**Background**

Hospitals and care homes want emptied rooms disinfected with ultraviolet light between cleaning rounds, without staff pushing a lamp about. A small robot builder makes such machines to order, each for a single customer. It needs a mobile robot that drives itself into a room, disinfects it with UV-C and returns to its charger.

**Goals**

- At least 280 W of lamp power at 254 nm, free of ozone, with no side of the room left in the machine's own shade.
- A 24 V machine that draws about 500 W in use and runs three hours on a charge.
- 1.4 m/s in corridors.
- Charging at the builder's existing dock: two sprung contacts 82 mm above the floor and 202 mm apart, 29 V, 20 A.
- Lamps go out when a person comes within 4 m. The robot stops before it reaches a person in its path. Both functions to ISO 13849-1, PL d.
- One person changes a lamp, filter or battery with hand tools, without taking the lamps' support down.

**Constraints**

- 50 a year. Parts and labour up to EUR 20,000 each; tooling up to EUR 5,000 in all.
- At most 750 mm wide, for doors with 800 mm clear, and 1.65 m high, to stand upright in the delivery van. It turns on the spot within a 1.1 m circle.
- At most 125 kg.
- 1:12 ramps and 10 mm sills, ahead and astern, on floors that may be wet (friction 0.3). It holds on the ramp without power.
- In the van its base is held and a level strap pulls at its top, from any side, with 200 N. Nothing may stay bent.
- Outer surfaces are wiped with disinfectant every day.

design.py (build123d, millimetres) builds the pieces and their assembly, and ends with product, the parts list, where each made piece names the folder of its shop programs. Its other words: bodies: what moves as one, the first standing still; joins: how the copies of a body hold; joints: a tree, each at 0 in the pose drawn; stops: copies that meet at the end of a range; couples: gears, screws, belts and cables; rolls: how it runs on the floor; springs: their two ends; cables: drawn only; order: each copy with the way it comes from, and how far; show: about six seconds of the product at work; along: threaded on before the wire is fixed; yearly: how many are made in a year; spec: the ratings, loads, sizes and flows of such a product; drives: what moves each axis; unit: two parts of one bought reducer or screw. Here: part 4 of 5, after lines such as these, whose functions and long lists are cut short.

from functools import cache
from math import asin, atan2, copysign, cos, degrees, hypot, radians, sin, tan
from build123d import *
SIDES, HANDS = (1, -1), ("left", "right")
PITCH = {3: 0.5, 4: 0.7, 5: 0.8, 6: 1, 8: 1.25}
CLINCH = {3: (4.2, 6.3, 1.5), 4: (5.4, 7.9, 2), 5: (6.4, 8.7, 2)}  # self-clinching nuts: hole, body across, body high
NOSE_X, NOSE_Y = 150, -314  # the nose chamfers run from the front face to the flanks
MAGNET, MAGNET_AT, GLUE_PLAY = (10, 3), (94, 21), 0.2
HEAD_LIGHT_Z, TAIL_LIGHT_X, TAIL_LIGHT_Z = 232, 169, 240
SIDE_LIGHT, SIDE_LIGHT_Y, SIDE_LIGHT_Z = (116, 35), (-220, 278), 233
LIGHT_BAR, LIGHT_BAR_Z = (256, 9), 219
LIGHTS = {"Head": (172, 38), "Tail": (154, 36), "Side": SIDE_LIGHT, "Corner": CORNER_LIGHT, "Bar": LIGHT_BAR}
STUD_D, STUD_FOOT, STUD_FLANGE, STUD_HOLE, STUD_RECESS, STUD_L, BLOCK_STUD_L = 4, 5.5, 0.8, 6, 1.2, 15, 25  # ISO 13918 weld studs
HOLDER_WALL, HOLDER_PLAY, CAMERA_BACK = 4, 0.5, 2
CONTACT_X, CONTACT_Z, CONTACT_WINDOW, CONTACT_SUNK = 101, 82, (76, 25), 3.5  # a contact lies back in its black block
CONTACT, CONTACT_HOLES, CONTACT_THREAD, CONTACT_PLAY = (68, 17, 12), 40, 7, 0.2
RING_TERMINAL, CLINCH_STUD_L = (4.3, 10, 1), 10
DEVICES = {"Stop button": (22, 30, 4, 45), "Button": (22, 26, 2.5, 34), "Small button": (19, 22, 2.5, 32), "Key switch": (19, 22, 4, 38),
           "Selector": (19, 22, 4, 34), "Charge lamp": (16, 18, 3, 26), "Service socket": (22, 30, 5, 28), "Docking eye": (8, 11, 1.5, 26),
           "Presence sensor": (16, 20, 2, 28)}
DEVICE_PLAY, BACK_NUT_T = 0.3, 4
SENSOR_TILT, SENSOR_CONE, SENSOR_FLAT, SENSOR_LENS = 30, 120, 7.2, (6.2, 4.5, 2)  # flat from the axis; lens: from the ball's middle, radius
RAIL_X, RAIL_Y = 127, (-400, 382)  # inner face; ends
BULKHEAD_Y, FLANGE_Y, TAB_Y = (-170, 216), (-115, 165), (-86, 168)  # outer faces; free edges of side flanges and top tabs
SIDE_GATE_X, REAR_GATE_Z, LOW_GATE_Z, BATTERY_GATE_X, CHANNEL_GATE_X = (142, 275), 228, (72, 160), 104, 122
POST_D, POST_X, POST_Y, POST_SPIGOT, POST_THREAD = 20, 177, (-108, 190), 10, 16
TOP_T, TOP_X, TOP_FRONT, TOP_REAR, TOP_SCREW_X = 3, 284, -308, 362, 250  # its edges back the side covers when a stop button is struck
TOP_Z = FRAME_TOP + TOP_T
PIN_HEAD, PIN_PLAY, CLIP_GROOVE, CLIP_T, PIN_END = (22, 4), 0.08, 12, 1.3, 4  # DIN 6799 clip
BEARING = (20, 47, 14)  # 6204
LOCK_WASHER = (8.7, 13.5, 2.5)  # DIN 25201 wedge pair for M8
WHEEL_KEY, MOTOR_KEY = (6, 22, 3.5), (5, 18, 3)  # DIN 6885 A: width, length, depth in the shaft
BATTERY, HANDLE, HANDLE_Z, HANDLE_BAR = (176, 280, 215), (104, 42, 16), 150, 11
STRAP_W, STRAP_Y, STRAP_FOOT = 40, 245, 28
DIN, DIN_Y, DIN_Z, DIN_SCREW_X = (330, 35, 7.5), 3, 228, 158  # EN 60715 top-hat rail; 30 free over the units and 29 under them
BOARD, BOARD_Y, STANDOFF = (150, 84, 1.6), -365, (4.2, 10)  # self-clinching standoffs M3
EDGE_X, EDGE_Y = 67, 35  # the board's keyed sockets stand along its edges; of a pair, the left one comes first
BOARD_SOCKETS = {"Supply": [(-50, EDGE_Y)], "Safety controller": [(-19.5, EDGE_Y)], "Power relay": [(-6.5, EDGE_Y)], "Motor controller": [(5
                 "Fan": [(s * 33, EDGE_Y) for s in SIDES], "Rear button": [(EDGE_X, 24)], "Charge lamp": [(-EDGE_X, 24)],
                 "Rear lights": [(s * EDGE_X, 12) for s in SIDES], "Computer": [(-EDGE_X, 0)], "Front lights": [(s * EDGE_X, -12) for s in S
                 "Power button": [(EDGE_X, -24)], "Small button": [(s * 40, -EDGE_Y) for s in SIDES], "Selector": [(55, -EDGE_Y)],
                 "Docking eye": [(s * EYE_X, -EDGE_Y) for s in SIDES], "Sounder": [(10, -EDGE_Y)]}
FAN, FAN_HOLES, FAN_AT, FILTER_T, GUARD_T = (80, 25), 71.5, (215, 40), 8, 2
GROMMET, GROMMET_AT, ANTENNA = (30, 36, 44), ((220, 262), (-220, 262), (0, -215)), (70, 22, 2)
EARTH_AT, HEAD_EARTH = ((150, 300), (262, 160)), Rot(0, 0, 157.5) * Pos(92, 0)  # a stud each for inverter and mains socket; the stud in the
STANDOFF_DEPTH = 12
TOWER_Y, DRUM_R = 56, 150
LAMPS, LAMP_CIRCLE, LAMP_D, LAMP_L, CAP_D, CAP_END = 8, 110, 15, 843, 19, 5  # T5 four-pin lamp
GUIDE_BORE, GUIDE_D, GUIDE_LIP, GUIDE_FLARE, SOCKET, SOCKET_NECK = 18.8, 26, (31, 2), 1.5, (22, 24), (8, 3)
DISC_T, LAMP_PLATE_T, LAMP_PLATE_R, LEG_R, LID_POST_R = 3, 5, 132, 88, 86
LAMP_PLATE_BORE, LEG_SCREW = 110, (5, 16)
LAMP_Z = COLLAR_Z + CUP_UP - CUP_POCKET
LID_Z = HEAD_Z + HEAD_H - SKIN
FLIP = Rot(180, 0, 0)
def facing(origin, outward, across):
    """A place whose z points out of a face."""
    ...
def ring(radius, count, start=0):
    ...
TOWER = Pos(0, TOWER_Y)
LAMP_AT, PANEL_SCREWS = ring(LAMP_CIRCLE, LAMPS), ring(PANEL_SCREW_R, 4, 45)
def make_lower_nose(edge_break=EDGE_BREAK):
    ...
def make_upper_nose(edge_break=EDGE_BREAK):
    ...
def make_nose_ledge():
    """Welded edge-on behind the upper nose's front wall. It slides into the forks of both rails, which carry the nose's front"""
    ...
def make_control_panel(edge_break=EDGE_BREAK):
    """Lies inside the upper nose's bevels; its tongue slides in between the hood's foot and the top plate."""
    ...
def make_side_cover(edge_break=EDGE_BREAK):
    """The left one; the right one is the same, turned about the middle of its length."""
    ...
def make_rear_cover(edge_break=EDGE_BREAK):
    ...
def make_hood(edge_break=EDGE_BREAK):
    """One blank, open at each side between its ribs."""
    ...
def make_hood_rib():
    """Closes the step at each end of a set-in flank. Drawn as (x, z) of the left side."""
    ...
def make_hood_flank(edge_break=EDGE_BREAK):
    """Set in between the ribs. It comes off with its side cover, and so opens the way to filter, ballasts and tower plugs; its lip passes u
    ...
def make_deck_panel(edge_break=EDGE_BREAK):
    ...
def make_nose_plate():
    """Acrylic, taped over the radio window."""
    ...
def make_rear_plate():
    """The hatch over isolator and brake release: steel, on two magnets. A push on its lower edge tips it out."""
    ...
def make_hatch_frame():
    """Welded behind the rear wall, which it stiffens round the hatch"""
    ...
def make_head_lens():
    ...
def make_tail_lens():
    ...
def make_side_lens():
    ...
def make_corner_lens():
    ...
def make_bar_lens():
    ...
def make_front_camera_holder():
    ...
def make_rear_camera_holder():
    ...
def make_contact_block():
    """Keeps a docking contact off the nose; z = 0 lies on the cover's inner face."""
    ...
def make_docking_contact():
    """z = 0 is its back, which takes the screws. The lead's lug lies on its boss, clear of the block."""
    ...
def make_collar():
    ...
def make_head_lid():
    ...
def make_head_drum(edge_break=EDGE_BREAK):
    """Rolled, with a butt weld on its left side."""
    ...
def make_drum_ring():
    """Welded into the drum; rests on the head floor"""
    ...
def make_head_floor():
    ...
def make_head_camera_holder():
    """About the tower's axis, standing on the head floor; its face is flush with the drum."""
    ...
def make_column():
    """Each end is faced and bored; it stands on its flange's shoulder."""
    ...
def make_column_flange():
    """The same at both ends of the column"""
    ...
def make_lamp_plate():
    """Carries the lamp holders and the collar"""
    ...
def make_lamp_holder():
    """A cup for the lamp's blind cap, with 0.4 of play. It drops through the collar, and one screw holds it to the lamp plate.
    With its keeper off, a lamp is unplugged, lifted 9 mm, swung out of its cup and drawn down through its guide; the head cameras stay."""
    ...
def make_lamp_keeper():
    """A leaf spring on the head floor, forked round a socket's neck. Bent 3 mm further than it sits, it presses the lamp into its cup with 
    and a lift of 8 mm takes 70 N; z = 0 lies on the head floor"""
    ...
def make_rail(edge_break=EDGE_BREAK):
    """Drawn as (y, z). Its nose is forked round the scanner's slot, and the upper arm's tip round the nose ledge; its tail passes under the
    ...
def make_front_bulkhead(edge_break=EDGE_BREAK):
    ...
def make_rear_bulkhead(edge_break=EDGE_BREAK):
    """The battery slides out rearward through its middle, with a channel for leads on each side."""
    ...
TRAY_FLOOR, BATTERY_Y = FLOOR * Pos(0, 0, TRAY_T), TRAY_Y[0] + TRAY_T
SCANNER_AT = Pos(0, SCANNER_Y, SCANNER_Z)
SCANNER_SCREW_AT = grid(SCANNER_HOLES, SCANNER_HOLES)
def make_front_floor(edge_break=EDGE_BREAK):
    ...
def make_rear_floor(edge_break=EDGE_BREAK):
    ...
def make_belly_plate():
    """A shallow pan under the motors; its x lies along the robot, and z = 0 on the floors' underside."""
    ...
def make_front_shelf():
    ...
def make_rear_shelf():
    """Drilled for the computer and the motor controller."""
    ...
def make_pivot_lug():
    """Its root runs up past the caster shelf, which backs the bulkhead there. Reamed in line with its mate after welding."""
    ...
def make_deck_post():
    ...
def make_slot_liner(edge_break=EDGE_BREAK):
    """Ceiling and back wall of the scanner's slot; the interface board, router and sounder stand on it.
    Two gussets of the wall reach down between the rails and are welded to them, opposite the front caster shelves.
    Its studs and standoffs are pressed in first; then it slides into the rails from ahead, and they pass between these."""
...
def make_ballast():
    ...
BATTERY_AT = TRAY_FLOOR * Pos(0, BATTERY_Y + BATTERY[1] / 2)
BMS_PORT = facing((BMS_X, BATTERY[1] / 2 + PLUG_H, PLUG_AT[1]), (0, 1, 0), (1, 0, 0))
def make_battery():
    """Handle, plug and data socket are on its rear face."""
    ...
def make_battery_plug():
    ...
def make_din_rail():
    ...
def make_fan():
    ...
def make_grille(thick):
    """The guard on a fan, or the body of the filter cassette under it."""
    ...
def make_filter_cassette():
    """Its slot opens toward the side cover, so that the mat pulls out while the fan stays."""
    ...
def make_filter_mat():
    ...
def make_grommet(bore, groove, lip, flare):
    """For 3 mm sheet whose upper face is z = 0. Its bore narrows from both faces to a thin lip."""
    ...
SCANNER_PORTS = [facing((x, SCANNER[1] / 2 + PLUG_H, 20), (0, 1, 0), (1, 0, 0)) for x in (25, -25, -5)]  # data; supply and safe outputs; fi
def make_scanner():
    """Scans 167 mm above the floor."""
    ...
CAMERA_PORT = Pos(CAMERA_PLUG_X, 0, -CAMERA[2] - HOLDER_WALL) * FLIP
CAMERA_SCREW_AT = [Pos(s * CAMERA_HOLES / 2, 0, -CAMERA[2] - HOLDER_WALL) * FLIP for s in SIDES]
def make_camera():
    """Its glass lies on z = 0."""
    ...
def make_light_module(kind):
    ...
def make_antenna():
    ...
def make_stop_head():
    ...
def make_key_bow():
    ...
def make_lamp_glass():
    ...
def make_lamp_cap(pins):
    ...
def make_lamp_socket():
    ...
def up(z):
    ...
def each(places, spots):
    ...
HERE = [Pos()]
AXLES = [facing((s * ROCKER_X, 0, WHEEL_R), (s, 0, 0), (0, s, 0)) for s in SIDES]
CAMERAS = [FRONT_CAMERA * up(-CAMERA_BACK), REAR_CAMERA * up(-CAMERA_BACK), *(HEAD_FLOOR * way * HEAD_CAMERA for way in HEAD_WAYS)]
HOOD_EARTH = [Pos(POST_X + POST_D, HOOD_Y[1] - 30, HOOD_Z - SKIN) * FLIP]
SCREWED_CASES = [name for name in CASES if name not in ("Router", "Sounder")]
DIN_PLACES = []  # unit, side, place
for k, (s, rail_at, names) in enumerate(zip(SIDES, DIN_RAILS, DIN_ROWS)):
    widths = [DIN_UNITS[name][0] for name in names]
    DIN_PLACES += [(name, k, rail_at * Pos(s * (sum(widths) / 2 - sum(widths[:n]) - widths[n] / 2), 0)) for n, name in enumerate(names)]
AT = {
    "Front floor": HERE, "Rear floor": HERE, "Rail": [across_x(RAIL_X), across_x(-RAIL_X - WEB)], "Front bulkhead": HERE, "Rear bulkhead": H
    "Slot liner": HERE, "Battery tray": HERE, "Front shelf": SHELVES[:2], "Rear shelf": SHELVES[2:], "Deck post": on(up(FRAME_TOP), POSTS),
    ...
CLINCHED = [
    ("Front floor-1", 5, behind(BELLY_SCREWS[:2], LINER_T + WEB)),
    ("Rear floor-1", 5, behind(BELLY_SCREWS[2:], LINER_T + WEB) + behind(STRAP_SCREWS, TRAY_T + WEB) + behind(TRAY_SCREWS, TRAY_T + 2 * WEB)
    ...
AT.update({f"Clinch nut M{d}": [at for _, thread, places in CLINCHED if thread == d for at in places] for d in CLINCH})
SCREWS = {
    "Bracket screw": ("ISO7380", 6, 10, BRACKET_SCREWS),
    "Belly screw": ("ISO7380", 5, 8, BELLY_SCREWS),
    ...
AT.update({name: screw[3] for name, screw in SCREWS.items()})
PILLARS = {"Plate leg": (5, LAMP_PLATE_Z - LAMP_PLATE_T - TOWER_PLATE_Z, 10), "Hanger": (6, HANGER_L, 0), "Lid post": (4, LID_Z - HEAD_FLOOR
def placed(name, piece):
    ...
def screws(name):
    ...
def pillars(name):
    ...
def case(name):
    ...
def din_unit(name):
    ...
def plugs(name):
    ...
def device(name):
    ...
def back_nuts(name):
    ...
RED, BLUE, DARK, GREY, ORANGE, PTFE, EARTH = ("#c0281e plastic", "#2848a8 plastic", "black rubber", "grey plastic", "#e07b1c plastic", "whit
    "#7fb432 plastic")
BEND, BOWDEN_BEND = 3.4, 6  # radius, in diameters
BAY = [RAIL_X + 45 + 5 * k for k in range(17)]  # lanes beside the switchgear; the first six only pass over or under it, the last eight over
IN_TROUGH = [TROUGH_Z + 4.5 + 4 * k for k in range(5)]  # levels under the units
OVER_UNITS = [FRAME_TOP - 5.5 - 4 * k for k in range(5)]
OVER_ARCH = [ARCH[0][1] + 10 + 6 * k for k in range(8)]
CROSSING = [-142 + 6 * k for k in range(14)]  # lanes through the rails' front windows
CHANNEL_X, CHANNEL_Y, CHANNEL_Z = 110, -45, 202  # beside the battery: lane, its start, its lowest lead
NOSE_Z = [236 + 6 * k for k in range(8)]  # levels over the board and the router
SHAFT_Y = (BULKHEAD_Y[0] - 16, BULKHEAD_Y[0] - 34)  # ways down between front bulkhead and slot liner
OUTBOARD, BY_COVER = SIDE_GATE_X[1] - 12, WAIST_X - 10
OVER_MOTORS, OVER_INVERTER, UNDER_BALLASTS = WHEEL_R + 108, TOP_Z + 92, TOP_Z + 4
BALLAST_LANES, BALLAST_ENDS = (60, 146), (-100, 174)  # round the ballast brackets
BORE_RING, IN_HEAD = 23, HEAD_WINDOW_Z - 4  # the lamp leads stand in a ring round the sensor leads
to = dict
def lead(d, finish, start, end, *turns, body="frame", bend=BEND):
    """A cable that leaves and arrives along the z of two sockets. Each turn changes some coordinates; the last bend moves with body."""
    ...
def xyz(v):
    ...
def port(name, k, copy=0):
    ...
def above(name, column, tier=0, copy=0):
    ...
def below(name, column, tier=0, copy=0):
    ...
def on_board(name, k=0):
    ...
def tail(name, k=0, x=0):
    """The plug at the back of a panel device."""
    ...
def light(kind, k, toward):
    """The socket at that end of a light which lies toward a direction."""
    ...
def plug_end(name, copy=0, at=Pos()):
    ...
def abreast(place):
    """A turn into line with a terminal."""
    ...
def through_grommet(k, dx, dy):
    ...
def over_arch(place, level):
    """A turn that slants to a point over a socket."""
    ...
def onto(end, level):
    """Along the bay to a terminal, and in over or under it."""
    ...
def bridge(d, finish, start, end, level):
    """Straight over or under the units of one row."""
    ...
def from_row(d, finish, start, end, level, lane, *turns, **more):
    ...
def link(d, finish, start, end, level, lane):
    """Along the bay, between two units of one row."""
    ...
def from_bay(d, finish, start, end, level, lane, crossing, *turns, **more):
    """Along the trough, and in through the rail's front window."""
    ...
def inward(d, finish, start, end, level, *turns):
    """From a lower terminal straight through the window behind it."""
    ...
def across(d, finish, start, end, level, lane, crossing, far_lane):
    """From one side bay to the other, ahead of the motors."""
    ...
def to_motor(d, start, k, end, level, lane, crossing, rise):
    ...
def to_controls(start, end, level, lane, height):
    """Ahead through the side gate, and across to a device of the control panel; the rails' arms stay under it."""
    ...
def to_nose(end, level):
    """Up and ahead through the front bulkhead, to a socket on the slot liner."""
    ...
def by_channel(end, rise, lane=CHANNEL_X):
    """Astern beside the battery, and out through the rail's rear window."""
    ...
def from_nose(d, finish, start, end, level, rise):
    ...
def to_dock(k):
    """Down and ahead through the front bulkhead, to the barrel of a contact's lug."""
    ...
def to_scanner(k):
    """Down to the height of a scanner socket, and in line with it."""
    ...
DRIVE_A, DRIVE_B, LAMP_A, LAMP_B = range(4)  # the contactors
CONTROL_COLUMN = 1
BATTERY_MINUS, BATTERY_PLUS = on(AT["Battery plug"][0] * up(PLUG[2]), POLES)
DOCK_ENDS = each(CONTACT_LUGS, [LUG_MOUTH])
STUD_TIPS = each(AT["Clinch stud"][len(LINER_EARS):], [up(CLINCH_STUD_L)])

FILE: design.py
DOCK_X = CONTACT_X - CONTACT_HOLES / 2
SAFE = "Safety controller"
BRAKE_PLUGS = [plug_end("Motor signal plug", 3 * k) for k in range(2)]
# Of each encoder's plugs, the front one serves the safety controller and the rear one the motor controller
ENCODER_PLUGS = [sorted((plug_end("Motor signal plug", 3 * k + n) for n in (1, 2)), key=lambda at: at.position.Y) for k in range(2)]


def driver(k):
    return port("Motor controller", k)


POWER = [
    lead(8, RED, BATTERY_PLUS, port("Isolator", 0), to(x=port("Isolator", 0).position.X)),
    lead(8, RED, port("Isolator", 1), above("Main breaker", 0), to(x=BAY[9], y=BATTERY_Y + BATTERY[1], z=OVER_ARCH[1]), to(y=TAB_Y[1] - 16), to(z=OVER_UNITS[0])),
    from_row(8, BLUE, above("Minus block", 2, 1), BATTERY_MINUS, 0, 10, to(y=BATTERY_MINUS.position.Y, z=BATTERY_MINUS.position.Z)),
    # The fuse block's lower terminals are common; each upper one lies behind its fuse
    bridge(8, RED, below("Main breaker", 0), below("Fuse block", 3), 0),
    # Drives
    bridge(6, RED, above("Fuse block", 0), above("Contactor", 0, 0, DRIVE_A), 1),
    bridge(6, RED, below("Contactor", 0, 0, DRIVE_A), below("Contactor", 0, 0, DRIVE_B), 1),
    from_row(6, RED, above("Contactor", 2, 1, DRIVE_B), driver(8), 1, 9, over_arch(driver(8), 1)),
    from_row(6, BLUE, above("Minus block", 1, 0), driver(7), 1, 3, over_arch(driver(7), 0)),
    # Lamps
    across(4, RED, above("Fuse block", 3), below("Contactor", 2, 0, LAMP_A), 1, 8, 13, 2),
    bridge(4, RED, above("Contactor", 0, 0, LAMP_A), above("Contactor", 0, 0, LAMP_B), 3),
    from_row(4, RED, below("Contactor", 0, 1, LAMP_B), port("Inverter", 0), 2, 8, to(z=OVER_ARCH[5]), through_grommet(1, -9, 0), to(z=OVER_INVERTER - 8)),
    from_row(4, BLUE, above("Minus block", 1, 1), port("Inverter", 2), 3, 6, to(z=OVER_ARCH[3]), through_grommet(0, -6, 0), to(z=OVER_INVERTER + 10)),
    # A resistor bridges the second contactor of each pair
    bridge(3, RED, above("Contactor", 0, 1, DRIVE_B), above("Precharge resistor", 0), 4),
    bridge(3, RED, below("Contactor", 0, 1, DRIVE_B), below("Precharge resistor", 0), 4),
    bridge(3, RED, above("Contactor", 2, 1, LAMP_B), above("Precharge resistor", 0, 0, 1), 4),
    bridge(3, RED, below("Contactor", 2, 1, LAMP_B), below("Precharge resistor", 0, 0, 1), 2),
    # Charging: from the contact through the isolator's second pole, then diode and fuse
    from_bay(4, BLUE, below("Minus block", 0, 0), DOCK_ENDS[0], 0, 2, 2, *to_dock(0)),
    lead(4, RED, port("Isolator", 2), DOCK_ENDS[1], to(x=CHANNEL_X - 10), to(z=CHANNEL_Z), to(y=CROSSING[3]), *to_dock(1)),
    lead(4, RED, port("Isolator", 3), below("Charge diode", 1), to(x=CHANNEL_X), to(z=CHANNEL_Z), *onto(below("Charge diode", 1), 3)),
    bridge(4, RED, above("Charge diode", 0), above("Fuse block", 2), 1),
    bridge(3, BLUE, below("Minus block", 1, 1), below("Charge diode", 0), 4),
    # Controls: the power button's second contact sets the relay, the board resets it
    across(3, RED, above("Fuse block", 1), below("Power relay", 0, 1), 3, 7, 9, 4),
    bridge(3, RED, above("Power relay", 0, 1), above("Converter", 2, 0), 4),
    across(3, BLUE, below("Minus block", 0, 1), below("Converter", 2, 1), 4, 5, 9, 4),
    bridge(3, BLUE, above("Power relay", 1, 1), above("Converter", 3, 0), 4),
    to_controls(above("Power relay", 1, 0), tail("Button", 0, 4), 4, 0, 1),
    inward(3, GREY, below("Power relay", 1, 0), on_board("Power relay"), 4, *to_nose(on_board("Power relay"), 2)),
    # Regulated 24 V
    inward(4, DARK, below("Converter", 1, 0), on_board("Supply"), 3, *to_nose(on_board("Supply"), 2)),
    inward(4, DARK, below("Converter", 3, 0), port("Router", 1), 3, *to_nose(port("Router", 1), 1)),
    inward(4, DARK, below("Converter", 2, 0), driver(4), 3, to(x=DOCK_X), *by_channel(driver(4), 55)),
    link(4, DARK, above("Converter", 0, 0), above(SAFE, 8, 0), 2, 3),
    from_row(4, DARK, above("Converter", 0, 1), port("Computer", 0), 3, 5, over_arch(port("Computer", 0), 1)),
    # 230 V. Each earth lead ends in the ring terminal on its stud, and is drawn to the stud's tip
    lead(6, DARK, port("Inverter", 4), port("Mains socket", 0), to(x=port("Mains socket", 0).position.X), to(z=port("Mains socket", 0).position.Z)),
    lead(3, EARTH, port("Inverter", 3), STUD_TIPS[0], to(x=EARTH_AT[0][0], y=GROMMET_AT[0][1]), to(y=EARTH_AT[0][1])),
    lead(3, EARTH, port("Mains socket", 1), STUD_TIPS[1], to(y=EARTH_AT[1][1]), to(x=EARTH_AT[1][0], z=TOP_Z + 22)),
    lead(3, EARTH, HOOD_EARTH[0] * up(STUD_L), plug_end("Mains plug", at=Pos(8, 0)), to(y=BALLAST_ENDS[1] - 14)),
]
# Each motor's leads and its release cable arch over, for the rocker's travel
MOTORS = []
for k, (hand, s, axle) in enumerate(zip(HANDS, SIDES, AXLES)):
    rocker, power, encoder, release = f"{hand} rocker", plug_end("Motor plug", k), ENCODER_PLUGS[k][1], axle * MOTOR_PORT["release"]
    MOTORS += [
        lead(9, ORANGE, driver(k), power, to(z=CHANNEL_Z + (18, 66)[k]), to(x=CHANNEL_X), to(y=(BATTERY_Y + 20, BATTERY_Y / 2)[k]), body=rocker),
        lead(5, "green plastic", driver(2 + k), encoder, to(z=CHANNEL_Z + 38 + 8 * k), to(x=CHANNEL_X), to(y=BATTERY_Y / 2), body=rocker),
        lead(5, DARK, port("Brake release", k), release, to(x=10 - RAIL_X), to(y=STRAP_Y + 60), to(x=5 - BATTERY_GATE_X, y=STRAP_Y), to(y=POST_Y[1]),
             to(x=-CHANNEL_X - 2, y=release.position.Y, z=OVER_MOTORS - 8 * k), body=rocker, bend=BOWDEN_BEND)]
SAFETY = [
    # Coils with their mirror contacts, brakes, STO, the inverter's enable, and the choice of the scanner's field
    across(3, GREY, below(SAFE, 7, 1), below("Contactor", CONTROL_COLUMN, 0, DRIVE_A), 0, 6, 4, 0),
    across(3, GREY, below(SAFE, 4, 1), below("Contactor", CONTROL_COLUMN, 0, DRIVE_B), 2, 8, 4, 2),
    link(3, GREY, below(SAFE, 9, 1), below("Contactor", CONTROL_COLUMN, 1, LAMP_A), 2, 3),
    link(3, GREY, above(SAFE, 11, 0), above("Contactor", CONTROL_COLUMN, 1, LAMP_B), 4, 3),
    to_motor(4, below(SAFE, 11, 0), 0, BRAKE_PLUGS[0], 1, 3, 8, 8),
    to_motor(4, below(SAFE, 10, 0), 1, BRAKE_PLUGS[1], 0, 2, 12, 0),
    from_bay(3, GREY, below(SAFE, 1, 1), driver(5), 4, 4, 13, to(x=DOCK_X), *by_channel(driver(5), 50)),
    from_row(3, GREY, above(SAFE, 2, 1), port("Inverter", 1), 4, 5, {**through_grommet(1, 2, 9), "z": OVER_ARCH[5]}, to(z=OVER_INVERTER)),
    from_bay(4, GREY, below(SAFE, 5, 0), SCANNER_AT * SCANNER_PORTS[2], 0, 7, 1, to(x=SCANNER_PORTS[2].position.X), *to_scanner(2)),
    # Encoders, scanner, presence sensors, stop buttons, key, reset and the brake release's contact
    to_motor(4, below(SAFE, 9, 0), 0, ENCODER_PLUGS[0][0], 0, 3, 11, 8),
    to_motor(4, below(SAFE, 11, 1), 1, ENCODER_PLUGS[1][0], 3, 5, 10, 24),
    from_bay(5, GREY, below(SAFE, 8, 0), SCANNER_AT * SCANNER_PORTS[1], 0, 4, 7, to(x=-DOCK_X / 2), *to_scanner(1)),
    lead(6, GREY, port("Signal socket", 2), above(SAFE, 0, 1), to(y=GROMMET_AT[1][1] - 50), through_grommet(1, 8, 0), to(z=OVER_ARCH[3]),
         to(x=-BAY[8], y=POST_Y[1]), *onto(above(SAFE, 0, 1), 0)),
    lead(4, GREY, tail("Stop button", 0), below(SAFE, 6, 0), to(x=BAY[6], y=CROSSING[1]), to(z=IN_TROUGH[1]), to(x=-BAY[6]), *onto(below(SAFE, 6, 0), 1)),
    lead(4, GREY, tail("Stop button", 1), above(SAFE, 10, 1), *onto(above(SAFE, 10, 1), 3)),
    to_controls(above(SAFE, 10, 0), tail("Key switch"), 0, 1, 2),
    to_controls(above(SAFE, 8, 1), tail("Button", 1), 4, 6, 1),
    lead(3, GREY, port("Brake release", 2), above(SAFE, 1, 0), to(z=OVER_ARCH[4]), to(x=-BAY[2]), *onto(above(SAFE, 1, 0), 4)),
    from_bay(3, GREY, below(SAFE, 10, 1), on_board(SAFE), 1, 5, 2, *to_nose(on_board(SAFE), 3)),
]
SIGNALS = [
    from_nose(3, GREY, on_board("Motor controller"), driver(6), 0, 5),
    from_nose(3, GREY, on_board("Computer"), port("Computer", 5), 5, 25),
    from_nose(5, BLUE, port("Router", 0), port("Computer", 3), 5, 35),
    lead(4, DARK, CAMERAS[0] * CAMERA_PORT, port("Computer", 4), to(y=CROSSING[0]), *by_channel(port("Computer", 4), 30)),
    lead(3, GREY, BATTERY_AT * BMS_PORT, port("Computer", 9), to(x=port("Computer", 9).position.X)),
    lead(4, DARK, CAMERAS[1] * CAMERA_PORT, port("Computer", 8), to(x=-CHANNEL_X, y=TOP_REAR), to(x=port("Computer", 8).position.X)),
    *(lead(4, DARK, tail("Service socket", k), port("Computer", 7 - k)) for k in range(2)),
    *(lead(4, DARK, port("Signal socket", k), port("Computer", 1 + k), to(y=GROMMET_AT[1][1] - 50), through_grommet(1, 6 * k - 6, -8), to(z=OVER_ARCH[3]),
           to(x=port("Computer", 1 + k).position.X, y=port("Computer", 1).position.Y, z=REAR_GATE_Z - 16)) for k in range(2)),
    lead(3, GREY, tail("Button", 0, -4), on_board("Power button"), to(z=NOSE_Z[1])),
    lead(3, GREY, tail("Selector"), on_board("Selector"), to(z=NOSE_Z[0])),
    lead(3, GREY, port("Sounder", 0), on_board("Sounder")),
    lead(5, BLUE, port("Router", 3), SCANNER_AT * SCANNER_PORTS[0], to(x=0, y=SHAFT_Y[1]), *to_scanner(0)),
    *(lead(2, DARK, at * up(ANTENNA[2]), port("Router", 4 + k)) for k, at in enumerate(AT["Antenna"])),
]
# On each side: two chains of lights, and the devices that come in pairs
for k, s in enumerate(SIDES):
    ahead, astern, outward = (0, -1, 0), (0, 1, 0), (s, 0, 0)
    rear_device, socket = ((tail("Button", 2), "Rear button"), (tail("Charge lamp"), "Charge lamp"))[k]
    rear_light = light("Side", k + 2, ahead)
    SIGNALS += [
        lead(3, GREY, on_board("Front lights", k), light("Side", k, astern), to(z=SIDE_LIGHT_Z), to(x=s * NOSE_X), abreast(light("Side", k, astern))),
        lead(3, GREY, light("Head", k, outward), light("Side", k, ahead), to(x=s * TOP_SCREW_X, y=light("Side", k, ahead).position.Y, z=SIDE_LIGHT_Z)),
        lead(3, GREY, on_board("Rear lights", k), rear_light, to(z=NOSE_Z[4]), to(y=CROSSING[0]), by_channel(rear_light, 31, CHANNEL_GATE_X - 4)[0],
             to(y=STRAP_Y - 5), to(x=s * OUTBOARD), {**abreast(rear_light), "x": s * BY_COVER}),
        lead(3, GREY, light("Corner", k, (0, 0, -1)), light("Side", k + 2, astern),
             to(x=s * TOP_SCREW_X, y=BATTERY_Y + BATTERY[1] + 5), to(y=light("Side", k + 2, astern).position.Y, z=SIDE_LIGHT_Z)),
        lead(3, GREY, light("Corner", k, (0, 0, 1)), light("Tail", k, outward), to(x=light("Tail", k, outward).position.X, z=TAIL_LIGHT_Z)),
        lead(3, GREY, rear_device, on_board(socket), to(x=s * CHANNEL_X, y=STRAP_Y + 60, z=NOSE_Z[7]), to(y=CHANNEL_Y), to(x=s * EDGE_X, y=CROSSING[0])),
        lead(3, GREY, tail("Small button", k), on_board("Small button", k), to(x=BOARD_SOCKETS["Small button"][k][0], y=RAIL_Y[0], z=NOSE_Z[0])),
        lead(3, GREY, tail("Docking eye", k), on_board("Docking eye", k), to(y=SHAFT_Y[0]), to(z=NOSE_Z[2])),
        lead(3, GREY, facing((s * FAN_AT[0], FAN_AT[1] - FAN[0] / 2, TOP_Z + FILTER_T + FAN[1] / 2), ahead, outward), on_board("Fan", k),
             to(y=GROMMET_AT[2][1]), through_grommet(2, s * 6, 0), to(z=NOSE_Z[7])),
    ]
SIGNALS.append(lead(3, GREY, light("Head", 0, (-1, 0, 0)), light("Bar", 0, (1, 0, 0)), to(x=DOCK_X + 15, y=RAIL_Y[0], z=LIGHT_BAR_Z)))


def about_tower(at, z):
    """A turn to a place that is given from the tower's axis."""
    return to(zip("xyz", (*tuple((TOWER * at).position)[:2], z)))


def to_plug(end, rise):
    """From the column's foot astern, round a ballast bracket, and over to a tower plug."""
    x = end.position.X
    return to(z=UNDER_BALLASTS + rise), to(y=BALLAST_ENDS[1]), to(x=BALLAST_LANES[1] * x / abs(x), z=OVER_INVERTER - 5 + rise), to(x=x)


SOCKET_TOP = SOCKET[1] + SOCKET_NECK[1]
# The module's own loom, which ends in its two plugs: mains from ballast to ballast; then lamps, presence sensors, head cameras and earth, through the column
TOWER_LEADS = [
    lead(5, DARK, plug_end("Mains plug", at=Pos(-7, 0)), port("Ballast", 2, 1), to(z=OVER_INVERTER + 8),
         {**abreast(port("Ballast", 2, 1)), "x": BALLAST_LANES[1] + 10}),
    lead(5, DARK, port("Ballast", 3, 1), port("Ballast", 3, 0)),
    lead(5, DARK, port("Ballast", 2, 0), port("Ballast", 3, 2), to(y=BALLAST_ENDS[1] + 12), to(x=-BALLAST_LANES[1])),
    lead(5, DARK, port("Ballast", 2, 2), port("Ballast", 2, 3)),
    lead(3, EARTH, STUD_TIPS[2], plug_end("Mains plug", at=Pos(1, 6)), to(z=IN_HEAD + 10), to(x=11, y=TOWER_Y + 3),
         *to_plug(plug_end("Mains plug", at=Pos(1, 6)), 6))]
for k, (at, place) in enumerate(zip(LAMP_AT, ring(BORE_RING, LAMPS, 22.5))):
    foot, s = about_tower(place, 0), 1 if place.position.X > 0 else -1
    rank = sorted(round(p.position.Y, 1) for p in ring(BORE_RING, LAMPS, 22.5))[::2].index(round(place.position.Y, 1))
    outlet = sorted((b * p for b in BALLASTS for p in PORTS["Ballast"][:2] if b.position.X * s > 0), key=lambda p: -p.position.Z)[rank]
    TOWER_LEADS.append(lead(5, PTFE, outlet, AT["Lamp socket"][k] * up(SOCKET_TOP), to(y=BALLAST_ENDS[0]), to(x=s * BALLAST_LANES[0]), to(y=foot["y"]),
                            to(x=foot["x"]), to(z=IN_HEAD), about_tower(at * Pos(-35, 0), IN_HEAD), about_tower(at, LAMP_Z + LAMP_L + SOCKET_TOP + 18)))
SIGNAL_ENDS = [plug_end("Signal plug", at=at) for at in ring(9, 6, 15)]

for k, x in enumerate((12, -12, -6, 6)):
    TOWER_LEADS.append(lead(3, PTFE, tail("Presence sensor", k), SIGNAL_ENDS[k], about_tower(Rot(0, 0, 45 + 90 * k) * Pos(LEG_R, 0), LID_Z - 10),
                            to(x=x, y=TOWER_Y - 11), *to_plug(SIGNAL_ENDS[k], 3 * k)))
for k, s in enumerate(SIDES):
    TOWER_LEADS.append(lead(4, PTFE, CAMERAS[2 + k] * CAMERA_PORT, SIGNAL_ENDS[4 + k], about_tower(Pos(0, -s * 70), LID_Z - 24),
                            about_tower(Pos(0, 3 - s * 5), LID_Z - 24), *to_plug(SIGNAL_ENDS[4 + k], 13 + 4 * k)))
CABLES = POWER + MOTORS + SAFETY + SIGNALS + TOWER_LEADS


if __name__ == "__main__":
    assembly = Compound(children=[
        *placed("Front floor", make_front_floor()),  # Front floor
        *placed("Rear floor", make_rear_floor()),  # Rear floor
        *placed("Rail", make_rail()),  # Rail
        *placed("Front bulkhead", make_front_bulkhead()),  # Front bulkhead
        *placed("Rear bulkhead", make_rear_bulkhead()),  # Rear bulkhead
        *placed("Slot liner", make_slot_liner()),  # Slot liner
        *placed("Battery tray", make_battery_tray()),  # Battery tray
        *placed("Front shelf", make_front_shelf()),  # Front shelf
        *placed("Rear shelf", make_rear_shelf()),  # Rear shelf
        *placed("Deck post", make_deck_post()),  # Deck post
        *placed("Pivot lug", make_pivot_lug()),  # Pivot lug
        *placed("Belly plate", make_belly_plate()),  # Belly plate
        *placed("Buffer bracket", make_buffer_bracket()),  # Buffer bracket
        *placed("Rocker spring", make_rocker_spring()),  # Rocker spring
        *placed("Pivot pin", make_pivot_pin()),  # Pivot pin
        *placed("Rocker plate", make_rocker_plate()),  # Rocker plate
        *placed("Pivot tube", make_pivot_tube()),  # Pivot tube
        *placed("Spring pad", make_spring_pad()),  # Spring pad
        *placed("Bearing housing", make_bearing_housing()),  # Bearing housing
        *placed("Wheel shaft", make_wheel_shaft()),  # Wheel shaft
        *placed("Spacer", make_spacer()),  # Spacer
        *placed("Wheel washer", make_wheel_washer()),  # Wheel washer
        *placed("Scanner plate", make_scanner_plate()),  # Scanner plate
        *placed("Service panel", make_service_panel()),  # Service panel
        *placed("Ballast bracket", make_ballast_bracket()),  # Ballast bracket
        *placed("Interface board", make_interface_board()),  # Interface board
        *placed("Battery strap", make_battery_strap()),  # Battery strap
        *placed("Battery stop", make_battery_stop()),  # Battery stop
        *placed("Cable trough", make_cable_trough()),  # Cable trough
        *placed("Wheel arch", make_wheel_arch()),  # Wheel arch
        *placed("Top plate", make_top_plate()),  # Top plate
        *placed("Lower nose", make_lower_nose()),  # Lower nose
        *placed("Upper nose", make_upper_nose()),  # Upper nose
        *placed("Nose ledge", make_nose_ledge()),  # Nose ledge
        *placed("Control panel", make_control_panel()),  # Control panel
        *placed("Side cover", make_side_cover()),  # Side cover
        *placed("Rear cover", make_rear_cover()),  # Rear cover
        *placed("Tower plate", make_tower_plate()),  # Tower plate
        *placed("Hood", make_hood()),  # Hood
        *placed("Hood rib", make_hood_rib()),  # Hood rib
        *placed("Hood flank", make_hood_flank()),  # Hood flank
        *placed("Hatch frame", make_hatch_frame()),  # Hatch frame
        *placed("Deck panel", make_deck_panel()),  # Deck panel
        *placed("Nose plate", make_nose_plate()),  # Nose plate
        *placed("Rear plate", make_rear_plate()),  # Rear plate
        *placed("Head lens", make_head_lens()),  # Head lens
        *placed("Bar lens", make_bar_lens()),  # Bar lens
        *placed("Side lens", make_side_lens()),  # Side lens
        *placed("Corner lens", make_corner_lens()),  # Corner lens
        *placed("Tail lens", make_tail_lens()),  # Tail lens
        *placed("Front camera holder", make_front_camera_holder()),  # Front camera holder
        *placed("Rear camera holder", make_rear_camera_holder()),  # Rear camera holder
        *placed("Head camera holder", make_head_camera_holder()),  # Head camera holder
        *placed("Contact block", make_contact_block()),  # Contact block
        *placed("Docking contact", make_docking_contact()),  # Docking contact
        *placed("Column flange", make_column_flange()),  # Column flange
        *placed("Column", make_column()),  # Column
        *placed("Lamp plate", make_lamp_plate()),  # Lamp plate
        *placed("Lamp holder", make_lamp_holder()),  # Lamp holder
        *placed("Lamp keeper", make_lamp_keeper()),  # Lamp keeper
        *placed("Collar", make_collar()),  # Collar
        *placed("Head floor", make_head_floor()),  # Head floor
        *placed("Head drum", make_head_drum()),  # Head drum
        *placed("Drum ring", make_drum_ring()),  # Drum ring
        *placed("Head lid", make_head_lid()),  # Head lid
        *placed("Droop buffer", make_buffer("Droop buffer")),  # Droop buffer
        *placed("Bump buffer", make_buffer("Bump buffer")),  # Bump buffer
        *placed("Pivot bush", make_pivot_bush()),  # Pivot bush
        *placed("Circlip", make_circlip()),  # Circlip
        *placed("Wheel core", make_wheel_core()),  # Wheel core
        *placed("Tyre", make_tyre()),  # Tyre
        *placed("Gearbox case", make_gearbox_case()),  # Gearbox case
        *placed("Gearbox output", make_gearbox_output()),  # Gearbox output
        *placed("Motor stator", make_motor_stator()),  # Motor stator
        *placed("Motor rotor", make_motor_rotor()),  # Motor rotor
        *placed("Motor brake", make_motor_brake()),  # Motor brake
        *placed("Motor encoder", make_motor_encoder()),  # Motor encoder
        *placed("Caster plate", make_caster_plate()),  # Caster plate
        *placed("Caster fork", make_caster_fork()),  # Caster fork
        *placed("Caster wheel", make_caster_wheel()),  # Caster wheel
        *placed("DIN rail", make_din_rail()),  # DIN rail
        *placed("Battery", make_battery()),  # Battery
        *placed("Battery plug", make_battery_plug()),  # Battery plug
        *placed("Ballast", make_ballast()),  # Ballast
        *placed("Fan", make_fan()),  # Fan
        *placed("Antenna", make_antenna()),  # Antenna
        *placed("Insert", make_insert()),  # Insert
        *placed("Stop head", make_stop_head()),  # Stop head
        *placed("Lamp glass", make_lamp_glass()),  # Lamp glass
        *placed("Lamp socket", make_lamp_socket()),  # Lamp socket
        *placed("Pivot clip", make_e_clip()),  # Pivot clip
        *placed("Bearing inner ring", make_ring(BEARING[0], 28.6, BEARING[2])),  # Bearing inner ring
        *placed("Bearing outer ring", make_ring(29.2, *BEARING[1:])),  # Bearing outer ring
        *placed("Lock washer", make_ring(*LOCK_WASHER)),  # Lock washer
        *placed("Wheel key", make_key(WHEEL_KEY)),  # Wheel key
        *placed("Motor key", make_key(MOTOR_KEY)),  # Motor key
        *placed("Level nut", make_nut(6)),  # Level nut
        *placed("Laser scanner", make_scanner()),  # Laser scanner
        *placed("Grommet", make_grommet(*GROMMET, 1)),  # Grommet
        *placed("Lamp guide", make_grommet(GUIDE_BORE, GUIDE_D, GUIDE_LIP[0], GUIDE_FLARE)),  # Lamp guide
        *placed("Lamp blind cap", make_lamp_cap(False)),  # Lamp blind cap
        *placed("Lamp pin cap", make_lamp_cap(True)),  # Lamp pin cap
        *placed("Depth camera", make_camera()),  # Depth camera
        *placed("Key", make_key_bow()),  # Key
        *case("Motor controller"),  # Motor controller
        *case("Router"),  # Router
        *case("Sounder"),  # Sounder
        *case("Inverter"),  # Inverter
        *case("Computer"),  # Computer
        *case("Mains socket"),  # Mains socket
        *case("Signal socket"),  # Signal socket
        *plugs("Mains plug"),  # Mains plug
        *plugs("Signal plug"),  # Signal plug
        *plugs("Motor plug"),  # Motor plug
        *plugs("Motor signal plug"),  # Motor signal plug
        *placed("Isolator", make_panel_switch("Isolator")),  # Isolator
        *placed("Brake release", make_panel_switch("Brake release")),  # Brake release
        *din_unit("End stop"),  # End stop
        *din_unit("Main breaker"),  # Main breaker
        *din_unit("Fuse block"),  # Fuse block
        *din_unit("Minus block"),  # Minus block
        *din_unit("Contactor"),  # Contactor
        *din_unit("Precharge resistor"),  # Precharge resistor
        *din_unit("Charge diode"),  # Charge diode
        *din_unit("Power relay"),  # Power relay
        *din_unit("Converter"),  # Converter
        *din_unit("Safety controller"),  # Safety controller
        *placed("Head light", make_light_module("Head")),  # Head light
        *placed("Head light stud", make_weld_stud(STUD_L)),  # Head light stud
        *placed("Head light nut", make_nut(STUD_D)),  # Head light nut
        *placed("Bar light", make_light_module("Bar")),  # Bar light
        *placed("Bar light stud", make_weld_stud(STUD_L)),  # Bar light stud
        *placed("Bar light nut", make_nut(STUD_D)),  # Bar light nut
        *placed("Side light", make_light_module("Side")),  # Side light
        *placed("Side light stud", make_weld_stud(STUD_L)),  # Side light stud
        *placed("Side light nut", make_nut(STUD_D)),  # Side light nut
        *placed("Corner light", make_light_module("Corner")),  # Corner light
        *placed("Corner light stud", make_weld_stud(STUD_L)),  # Corner light stud
        *placed("Corner light nut", make_nut(STUD_D)),  # Corner light nut
        *placed("Tail light", make_light_module("Tail")),  # Tail light
        *placed("Tail light stud", make_weld_stud(STUD_L)),  # Tail light stud
        *placed("Tail light nut", make_nut(STUD_D)),  # Tail light nut
        *placed("Holder stud", make_weld_stud(STUD_L)),  # Holder stud
        *placed("Holder nut", make_nut(STUD_D)),  # Holder nut
        *placed("Block stud", make_weld_stud(BLOCK_STUD_L)),  # Block stud
        *placed("Block nut", make_nut(STUD_D)),  # Block nut
        *placed("Earth stud", make_weld_stud(STUD_L)),  # Earth stud
        *placed("Earth nut", make_nut(STUD_D)),  # Earth nut
        *placed("Earth lug", make_ring(*RING_TERMINAL)),  # Earth lug
        *placed("Contact lug", make_cable_lug()),  # Contact lug
        *placed("Filter cassette", make_filter_cassette()),  # Filter cassette
        *placed("Filter mat", make_filter_mat()),  # Filter mat
        *placed("Magnet", make_ring(0, *MAGNET)),  # Magnet
        *placed("Finger guard", make_grille(GUARD_T)),  # Finger guard
        *placed("Clinch stud", make_ring(0, STUD_D, CLINCH_STUD_L)),  # Clinch stud
        *placed("Liner nut", make_nut(STUD_D)),  # Liner nut
        *placed("Keeper nut", make_nut(STUD_D)),  # Keeper nut
        *placed("Clinch nut M3", make_clinch_nut(3)),  # Clinch nut M3
        *placed("Clinch nut M4", make_clinch_nut(4)),  # Clinch nut M4
        *placed("Clinch nut M5", make_clinch_nut(5)),  # Clinch nut M5
        *device("Stop button"),  # Stop button
        *back_nuts("Stop button"),  # Stop button nut
        *device("Button"),  # Button
        *back_nuts("Button"),  # Button nut
        *device("Small button"),  # Small button
        *back_nuts("Small button"),  # Small button nut
        *device("Key switch"),  # Key switch
        *back_nuts("Key switch"),  # Key switch nut
        *device("Selector"),  # Selector
        *back_nuts("Selector"),  # Selector nut
        *device("Charge lamp"),  # Charge lamp
        *back_nuts("Charge lamp"),  # Charge lamp nut
        *device("Service socket"),  # Service socket
        *back_nuts("Service socket"),  # Service socket nut
        *device("Docking eye"),  # Docking eye
        *back_nuts("Docking eye"),  # Docking eye nut
        *device("Presence sensor"),  # Presence sensor
        *back_nuts("Presence sensor"),  # Presence sensor nut
        *placed("Board standoff", make_ring(3, *STANDOFF)),  # Board standoff
        *pillars("Plate leg"),  # Plate leg
        *pillars("Hanger"),  # Hanger
        *pillars("Lid post"),  # Lid post
        *screws("Bracket screw"),  # Bracket screw
        *screws("Belly screw"),  # Belly screw
        *screws("Caster bolt"),  # Caster bolt
        *screws("Housing screw"),  # Housing screw
        *screws("Gearbox screw"),  # Gearbox screw
        *screws("Wheel screw"),  # Wheel screw
        *screws("Level screw"),  # Level screw
        *screws("Scanner screw"),  # Scanner screw
        *screws("Case screw"),  # Case screw
        *screws("Ballast screw"),  # Ballast screw
        *screws("Fan screw"),  # Fan screw
        *screws("Rail screw"),  # Rail screw
        *screws("Arch screw"),  # Arch screw
        *screws("Board screw"),  # Board screw
        *screws("Tray screw"),  # Tray screw
        *screws("Strap screw"),  # Strap screw
        *screws("Switch screw"),  # Switch screw
        *screws("Ballast bracket screw"),  # Ballast bracket screw
        *screws("Terminal screw"),  # Terminal screw
        *screws("Top screw"),  # Top screw
        *screws("Cover screw"),  # Cover screw
        *screws("Brow screw"),  # Brow screw
        *screws("Bezel screw"),  # Bezel screw
        *screws("Camera screw"),  # Camera screw
        *screws("Contact screw"),  # Contact screw
        *screws("Deck screw"),  # Deck screw
        *screws("Flange bolt"),  # Flange bolt
        *screws("Column screw"),  # Column screw
        *screws("Panel screw"),  # Panel screw
        *placed("Leg screw", make_sunk_screw(*LEG_SCREW)),  # Leg screw
        *screws("Cup screw"),  # Cup screw
        *screws("Collar screw"),  # Collar screw
        *screws("Hanger screw"),  # Hanger screw
        *screws("Post screw"),  # Post screw
        *screws("Drum screw"),  # Drum screw
        *screws("Holder screw"),  # Holder screw
    ])


# ================================================================ The product
WHITE, SLATE, BLACK, ZINC = "#f1f2f3 paint", "#45474e paint", "black paint", "zinc steel"
STEEL, SHEET_ALU, BAR_ALU, TURNING_STEEL = "mild steel S235", "aluminium 5052-H32", "aluminium 6061-T6", "steel C45"
MADE = {
    (STEEL, BLACK): ("Front floor", "Rear floor", "Rail", "Front bulkhead", "Rear bulkhead", "Slot liner", "Battery tray", "Front shelf", "Rear shelf",
                     "Deck post", "Pivot lug", "Cable trough", "Belly plate", "Rear plate"),
    (STEEL, ZINC): ("Buffer bracket", "Rocker plate", "Pivot tube", "Spring pad", "Scanner plate", "Battery strap", "Battery stop", "Tower plate", "Wheel washer",
                    "Service panel"),
    (STEEL, SLATE): ("Control panel",),
    (TURNING_STEEL, "blackened steel"): ("Pivot pin", "Wheel shaft", "Spacer"),
    ("spring steel", "blackened steel"): ("Rocker spring",),
    ("stainless spring steel 301", "stainless steel"): ("Lamp keeper",),
    (SHEET_ALU, WHITE): ("Lower nose", "Upper nose", "Side cover", "Rear cover", "Hood", "Hood rib", "Hood flank", "Hatch frame", "Collar", "Head floor",
                         "Head drum", "Drum ring", "Head lid", "Nose ledge"),
    (SHEET_ALU, BLACK): ("Wheel arch",),
    (SHEET_ALU, SLATE): ("Deck panel",),
    (SHEET_ALU, "aluminium"): ("Ballast bracket", "Top plate", "Lamp plate"),
    (BAR_ALU, "aluminium"): ("Bearing housing", "Column flange", "Column"),
    ("acrylic", "#111114 plastic"): ("Nose plate",),
    ("acrylic", "#dfeaff plastic"): ("Head lens",),
    ("acrylic", "#dc323e plastic"): ("Tail lens",),
    ("acrylic", "#4c5060 plastic"): ("Side lens", "Corner lens"),
    ("acrylic", "#24262b plastic"): ("Bar lens",),
    ("PA12", "black plastic"): ("Front camera holder", "Rear camera holder", "Head camera holder"),
    ("acetal (POM)", "black plastic"): ("Contact block",),
    ("copper", "nickel"): ("Docking contact",),
    ("PTFE", "white plastic"): ("Lamp holder",),
    ("FR4", "green plastic"): ("Interface board",),
}


def way_of(place):
    return Plane(place).z_dir


def threads(places, d, depth, male=False, pitch=None):
    return [{"male": male, "d": d, "pitch": pitch or PITCH[d], "from": xyz(at.position), "to": xyz((at * up(-depth)).position)} for at in places]


def bought(name, material, finish, grams, **more):
    return {"bought": name, "material": material, "finish": finish, "grams": grams, **more}


def pillar(d, length, stud):
    depth = min(length - 2, STANDOFF_DEPTH)
    return bought(f"hexagon pillar M{d} x {length}" + (" with stud" if stud else ""), "stainless steel 303", "stainless steel",
                  round(0.0068 * HEXAGON[d][0] ** 2 * length),
                  threads=threads([up(length)], d, depth) + (threads(HERE, d, stud, True) if stud else threads([FLIP], d, depth)))


def weld_stud(length):
    return bought(f"weld stud ISO 13918 PT M{STUD_D} x {length}, AlMg3", SHEET_ALU, "aluminium", 0.6,
                  threads=threads([up(length)], STUD_D, length - STUD_FLANGE, True))


GEARMOTOR = ("planetary gearbox 20:1 with brushless motor 24 V 200 W 3000 rpm, safe sin/cos encoder (1024 periods, PL d, two outputs) "
             "and spring brake 0.5 N m with hand release")
WHEEL, CASTER = "drive wheel 200 x 50, polyurethane on aluminium, keyed bore 20", "swivel castor 100 x 32, ball races, 150 kg"
LAMP = "UV-C lamp T5 843 mm 40 W 254 nm, ozone-free quartz, four-pin"
PANEL_PARTS = {
    "Stop button": ("emergency stop button 22 mm, two NC contacts, 24 V 3 A", "#e2b81c plastic", 45),
    "Button": ("push button 22 mm with two contacts and ring light 24 V", "stainless steel", 35),
    "Small button": ("push button 19 mm with ring light 24 V", "stainless steel", 25),
    "Key switch": ("key switch 19 mm 24 V", "stainless steel", 35), "Selector": ("selector switch 19 mm 24 V", "black plastic", 25),
    "Charge lamp": ("pilot light 16 mm 24 V 0.3 W", "#8fc79a plastic", 12), "Service socket": ("panel socket 22 mm, RJ45 or USB", "#5d6270 plastic", 25),
    "Docking eye": ("infrared docking sensor M8 5 V", "black plastic", 10),
    "Presence sensor": (f"passive infrared sensor M16 24 V, 5 m, {SENSOR_CONE} deg, ball head set {SENSOR_TILT} deg down, "
                        "two PNP outputs that are on while no one is seen", "#3a3b40 plastic", 10)}
PIECES = {
    **{name: {"folder": name.lower().replace(" ", "_"), "material": material, "finish": finish} for (material, finish), names in MADE.items() for name in names},
    **{name: {"bought": f"{standard} M{d}x{length}"} for name, (standard, d, length, _) in SCREWS.items()},
    **{name: {"bought": f"ISO4032 M{STUD_D}"} for name in (*(f"{kind} light nut" for kind in LIGHTS), "Holder nut", "Block nut", "Earth nut", "Liner nut",
                                                           "Keeper nut")},
    **{f"Clinch nut M{d}": {"bought": f"CLINCH M{d}"} for d in CLINCH}, "Clinch stud": {"bought": f"STUD M{STUD_D}x{CLINCH_STUD_L}"},
    **{name: weld_stud(STUD_L) for name in (*(f"{kind} light stud" for kind in LIGHTS), "Holder stud", "Earth stud")},
    **{name: pillar(*sizes) for name, sizes in PILLARS.items()},
    **{f"{kind} light": bought(f"LED light module {size[0]} mm 24 V 1 W", "PC", "white plastic", size[0] // 4) for kind, size in LIGHTS.items()},
    **{name: bought(words, "stainless steel 303" if finish == "stainless steel" else "PA6", finish, grams,
                    threads=threads(HERE, DEVICES[name][0], DEVICES[name][3], True, 1))
       for name, (words, finish, grams) in PANEL_PARTS.items()},
    **{f"{name} nut": bought(f"back nut M{d}x1", "brass C360", "nickel", round(d * d / 110, 1), threads=threads([up(BACK_NUT_T)], d, BACK_NUT_T, pitch=1))
       for name, (d, *_) in DEVICES.items()},
    "Stop head": bought(PANEL_PARTS["Stop button"][0], "PA6", "#c0281e plastic", 10), "Key": bought(PANEL_PARTS["Key switch"][0], "PA6", "black plastic", 8),
    "Block stud": weld_stud(BLOCK_STUD_L), "Earth lug": bought("ring terminal for M4", "copper", "tin", 0.7),
    "Contact lug": bought("ring terminal DIN 46234 4-6", "copper", "tin", 1.5), "Leg screw": {"bought": "ISO10642 M{}x{}".format(*LEG_SCREW)},
    "Board standoff": {"bought": f"STANDOFF M3x{STANDOFF[1]}"}, "Magnet": {"bought": "MAGNET {}x{}".format(*MAGNET)},
    "Level nut": {"bought": "ISO4032 M6"}, "Insert": {"bought": "INSERT M4x6"},
    "Pivot clip": {"bought": f"DIN6799 {CLIP_GROOVE}"}, "Bearing inner ring": {"bought": "BEARING 6204"}, "Bearing outer ring": {"bought": "BEARING 6204"},
    "Circlip": bought("circlip DIN 472 47 x 1.75", "spring steel", "blackened steel", 6, flexible=True),
    "Pivot bush": bought("flanged bush 16 x 20 x 22, sintered bronze", "sintered bronze", "bronze", 20),
    "Droop buffer": bought("rubber buffer 25 x 15 with M6 stud", "rubber NR", "black rubber", 16, threads=threads(HERE, 6, 6, True)),
    "Bump buffer": bought("conical rubber buffer 30 x 40 with M6 stud", "rubber NR", "black rubber", 30, threads=threads(HERE, 6, 6, True)),
    "Wheel key": bought("parallel key DIN 6885 A 6 x 6 x 22", TURNING_STEEL, "steel", 6),
    "Motor key": bought("parallel key DIN 6885 A 5 x 5 x 18", TURNING_STEEL, "steel", 3),
    "Lock washer": bought("wedge lock washer pair DIN 25201 M8", TURNING_STEEL, ZINC, 1.5),
    "Wheel core": bought(WHEEL, "aluminium A356", "aluminium", 900), "Tyre": bought(WHEEL, "TPU", "#2f4448 rubber", 520),
    "Gearbox case": bought(GEARMOTOR, TURNING_STEEL, "steel", 950, threads=threads(GEARBOX_SCREW_AT, 6, 12)),
    "Gearbox output": bought(GEARMOTOR, TURNING_STEEL, "steel", 420),
    "Motor stator": bought(GEARMOTOR, BAR_ALU, BLACK, 900), "Motor rotor": bought(GEARMOTOR, TURNING_STEEL, "steel", 360),
    "Motor brake": bought(GEARMOTOR, TURNING_STEEL, ZINC, 400), "Motor encoder": bought(GEARMOTOR, "PA6-GF30", "black plastic", 80),
    "Caster plate": bought(CASTER, STEEL, ZINC, 420), "Caster fork": bought(CASTER, STEEL, ZINC, 330), "Caster wheel": bought(CASTER, "TPU", "#3a3c40 rubber", 280),
    "Battery": bought("lithium iron phosphate battery 25.6 V 100 Ah 120 A with handle, BMS protection with terminated CAN gauge, fuse and thermistor", "ABS V0",
                      "#26406b plastic", 20000),
    "Battery plug": bought("battery plug, two-pole 120 A", "PC V0", "#3558b8 plastic", 110),
    "Isolator": bought("battery isolator switch, two-pole 48 V 150 A, lockable", "PA6-GF30 V0", "#c0281e plastic", 340, threads=threads(SWITCH_SCREW_AT, 4, 8)),
    "Brake release": bought("latching hand lever for two Bowden cables, with contact 24 V", "PA6-GF30", "#e2b81c plastic", 260,
                            threads=threads(SWITCH_SCREW_AT, 4, 8)),
    "Motor plug": bought("keyed round plug, four-pole 60 V 40 A", "PA6-GF30 V0", "black plastic", 40),
    "Motor signal plug": bought("keyed round plug M12, 30 V 2 A", "PA6-GF30 V0", "black plastic", 12),
    "Mains socket": bought("keyed round socket in a surface housing, 250 V 10 A with earth", "PA6-GF30 V0", "grey plastic", 70),
    "Mains plug": bought("keyed round plug with strain relief, 250 V 10 A with earth", "PA6-GF30 V0", "grey plastic", 45),
    "Signal socket": bought("keyed round socket in a surface housing, 19 poles 30 V, shielded for USB", "PA6-GF30 V0", "black plastic", 70),
    "Signal plug": bought("keyed round plug with strain relief, 19 poles 30 V, shielded for USB", "PA6-GF30 V0", "black plastic", 45),
    "Main breaker": bought("circuit breaker 60 V DC 100 A", "PA6 V0", "light grey plastic", 170),
    "Fuse block": bought("blade fuse block 32 V 125 A, four ways: 60 A, 25 A, 25 A, 10 A", "PA6 V0", "black plastic", 180),
    "End stop": bought("snap-on end stop for top-hat rail", "PA6 V0", "grey plastic", 7),
    "Minus block": bought("distribution terminal block 125 A", "PA6 V0", "blue plastic", 150),
    "Contactor": bought("DC contactor 24 V 100 A with mirror contact", "PA6 V0", "grey plastic", 420),
    "Precharge resistor": bought("precharge resistor 22 ohm 25 W with thermal cut-out, for top-hat rail", BAR_ALU, "aluminium", 70),
    "Charge diode": bought("ideal diode module 40 V 40 A, for top-hat rail", BAR_ALU, "aluminium", 200),
    "Power relay": bought("latching relay 24 V 16 A with set and reset coils", "PA6 V0", "light grey plastic", 75),
    "Converter": bought("DC-DC converter 24 V to 24 V 120 W, regulated", BAR_ALU, "aluminium", 450),
    "Safety controller": bought("safety controller 24 V 6 W, PL d, 24 safe inputs, 16 safe outputs 2 A, speed and direction monitor for two sin/cos encoders, CAN with safe protocol",
                                "PC V0", "#e2b81c plastic", 620),
    "DIN rail": bought("top-hat rail EN 60715 35 x 7.5", STEEL, ZINC, 110),
    "Motor controller": bought("two-channel brushless motor controller 24 V 2 x 30 A with STO, logic supply and terminated CAN", BAR_ALU, "#30343c paint", 650),
    "Computer": bought("fanless computer 24 V 25 W with two terminated CAN ports", BAR_ALU, "#30343c paint", 1100),
    "Router": bought("dual-band router 24 V 5 W", BAR_ALU, "aluminium", 260),
    "Sounder": bought("sounder 24 V 1 W", "ABS", "black plastic", 50), "Antenna": bought("self-adhesive patch antenna 2.4 and 5 GHz", "PC", "black plastic", 5),
    "Inverter": bought("sine inverter 24 V to 230 V 600 W, isolated, with enable input, fuse and thermal cut-out", BAR_ALU, "#2d5aa0 paint", 1900),
    "Ballast": bought("twin electronic ballast 230 V 2 x 40 W with thermal cut-out", STEEL, WHITE, 380),
    "Fan": bought("fan 80 x 25 24 V 2 W", "PBT-GF30 V0", "black plastic", 85),
    "Filter cassette": bought("fan filter cassette 80 with side slot", "PP", "dark grey plastic", 16),
    "Filter mat": bought("filter mat 82 x 62", "foam", "grey rubber", 1),
    "Finger guard": bought("finger guard 80", "PA6", "black plastic", 8),
    "Grommet": bought("rubber grommet 30 x 36 x 3", "rubber EPDM", "black rubber", 4),
    "Lamp guide": bought("silicone lip grommet 18.8 x 26 x 3, 40 Shore A", "silicone", "white rubber", 3),
    "Laser scanner": bought("safety laser scanner 24 V 4 W, 270 deg, 3 m, eight field sets on three input pairs", "PC", "black plastic", 800,
                            threads=threads(each(SCANNER_SCREW_AT, [FLIP]), 5, 10)),
    "Depth camera": bought("depth camera 90 x 25 x 25, USB 5 V 2 W", BAR_ALU, "#2a2c30 paint", 72, threads=threads(each(CAMERA_SCREW_AT, [up(-HOLDER_WALL)]), 3, 6)),
    "Lamp glass": bought(LAMP, "glass", "clear", 80), "Lamp blind cap": bought(LAMP, "ceramic", "white plastic", 8),
    "Lamp pin cap": bought(LAMP, "ceramic", "white plastic", 12),
    "Lamp socket": bought("four-pin lamp socket G10q, ceramic, 600 V", "ceramic", "white plastic", 18),
}
for name in ("Deck screw", "Bezel screw", "Brow screw"):
    PIECES[name]["finish"] = "blackened steel"
PIECES["Lamp keeper"]["flexible"] = True


def copies(name, *numbers):
    return [f"{name}-{n}" for n in numbers or range(1, len(AT[name]) + 1)]


def share(name, k, parts=2):
    """The numbers of the copies in the k-th of several like groups."""
    count = len(AT[name]) // parts
    return range(k * count + 1, (k + 1) * count + 1)


def of_side(k, *names):
    return [copy for name in names for copy in copies(name, *share(name, k))]


def pairs(a, b, how):
    """Joins each copy of a to its copy of b; b may have fewer."""
    return [[x, b[k * len(b) // len(a)], how] for k, x in enumerate(a)]


def put(name, *numbers, way=None, travel=60, **more):
    """Steps that put copies in, each from its own +z unless a way is given."""
    ways = {}
    for copy in copies(name, *numbers):
        place = AT[name][int(copy.rpartition("-")[2]) - 1]
        ways.setdefault(tuple(xyz(Vector(way) if way else way_of(place))), []).append(copy)
    return [{"put": names, "from": list(direction), "travel": travel, **more} for direction, names in ways.items()]


def together(names, way, travel):
    return [{"put": names, "from": xyz(Vector(way)), "travel": travel}]


def group(name, first, steps, way, travel):
    return [{"group": name, "steps": [{"put": first}, *steps]}, *together([f"@{name}"], way, travel)]


ABOVE, BELOW, AHEAD, ASTERN = (0, 0, 1), (0, 0, -1), (0, -1, 0), (0, 1, 0)
CASTER_NAMES = ("front left", "front right", "rear left", "rear right")
GEARMOTOR_PARTS = ("Gearbox case", "Gearbox output", "Motor stator", "Motor rotor", "Motor brake", "Motor encoder")


def drive_steps(k):
    out, n, first, second = Vector(SIDES[k], 0, 0), k + 1, 2 * k + 1, 2 * k + 2
    bearing = [together(copies("Bearing inner ring", b) + copies("Bearing outer ring", b), out, 90) for b in (first, second)]
    shaft = group(f"{HANDS[k]} shaft", copies("Wheel shaft", n), [
        *bearing[0], *put("Spacer", first, travel=70), *bearing[1], *put("Spacer", second), *put("Wheel key", n), *put("Motor key", n)], out, 100)
    return group(f"{HANDS[k]} drive", copies("Rocker plate", n), [
        *put("Pivot tube", n, travel=90), *put("Spring pad", n), *put("Pivot bush", first, second), *put("Bearing housing", n),
        *put("Housing screw", *share("Housing screw", k)), *shaft, *put("Circlip", n), *together(of_side(k, *GEARMOTOR_PARTS), -out, 60),
        *put("Gearbox screw", *share("Gearbox screw", k)), *together(of_side(k, "Wheel core", "Tyre"), out, 90), *put("Wheel washer", n), *put("Lock washer", n),
        *put("Wheel screw", n)], BELOW, 200)


def bracket_steps(buffer, *numbers):
    return [step for k, n in enumerate(numbers, 1) for step in (
        *group(f"bracket {n}", copies("Buffer bracket", n), put(buffer, k), BELOW, 200), *put("Bracket screw", 2 * n - 1, 2 * n, travel=20))]


def din_copies(k):
    """The units of one row, from the rear."""
    names = [name for name, _, _ in DIN_PLACES]
    return [f"{name}-{names[:n + 1].count(name)}" for n, (name, side, _) in enumerate(DIN_PLACES) if side == k]


def din_steps(k):
    # Each unit snaps onto the rail; its sprung latch is drawn rigid, so here it slides on from the end
    units = [step for unit in din_copies(k) for step in together([unit], AHEAD, DIN[0])]
    return [{"group": f"{HANDS[k]} switchgear", "steps": [{"put": copies("DIN rail", k + 1)}, *units]},
            {"put": [f"@{HANDS[k]} switchgear"], "path": [[SIDES[k] * 5, 0, 0], [0, 0, 22], [SIDES[k] * 200, 0, 0]]}, *put("Rail screw", *share("Rail screw", k)),
            {"put": copies("Wheel arch", k + 1), "path": [[0, 0, 55], [SIDES[k] * 120, 0, 0]]}, *put("Arch screw", *share("Arch screw", k), travel=110)]


def case_steps(name):
    return [*put(name, travel=250), *put("Case screw", *share("Case screw", SCREWED_CASES.index(name), len(SCREWED_CASES)))]


def clinch_numbers(sheet, d):
    owners = [name for name, thread, places in CLINCHED if thread == d for _ in places]
    return [n for n, name in enumerate(owners, 1) if name == sheet]


def clinch_steps(sheet):
    return [step for name, d, _ in CLINCHED if name == sheet for step in put(f"Clinch nut M{d}", *clinch_numbers(sheet, d), travel=10)]


def earth_steps(*numbers):
    return [*put("Earth lug", *numbers), *put("Earth nut", *numbers)]


def light_steps(kind, *numbers):
    nuts = [2 * n - k for n in numbers for k in (1, 0)]
    return [*put(f"{kind} lens", *numbers, travel=20), *put(f"{kind} light", *numbers, travel=20), *put(f"{kind} light nut", *nuts, travel=20)]

def device_steps(name, *numbers, head=None):
    steps = put(name, *numbers)
    for step in steps if head else ():
        step["put"] += [copy.replace(name, head) for copy in step["put"]]
    return [*steps, *put(f"{name} nut", *numbers, travel=DEVICES[name][3] + 2)]


def camera_group(holder, n, inserts):
    return {"group": f"camera {n}", "steps": [{"put": [holder]}, *(put("Insert", *inserts) if inserts else []), *put("Depth camera", n),
        *put("Camera screw", 2 * n - 1, 2 * n)]}


LINER_STUDS, PLATE_STUDS, HEAD_STUDS = range(1, 9), (9, 10), range(11, 12 + LAMPS)  # the clinch studs
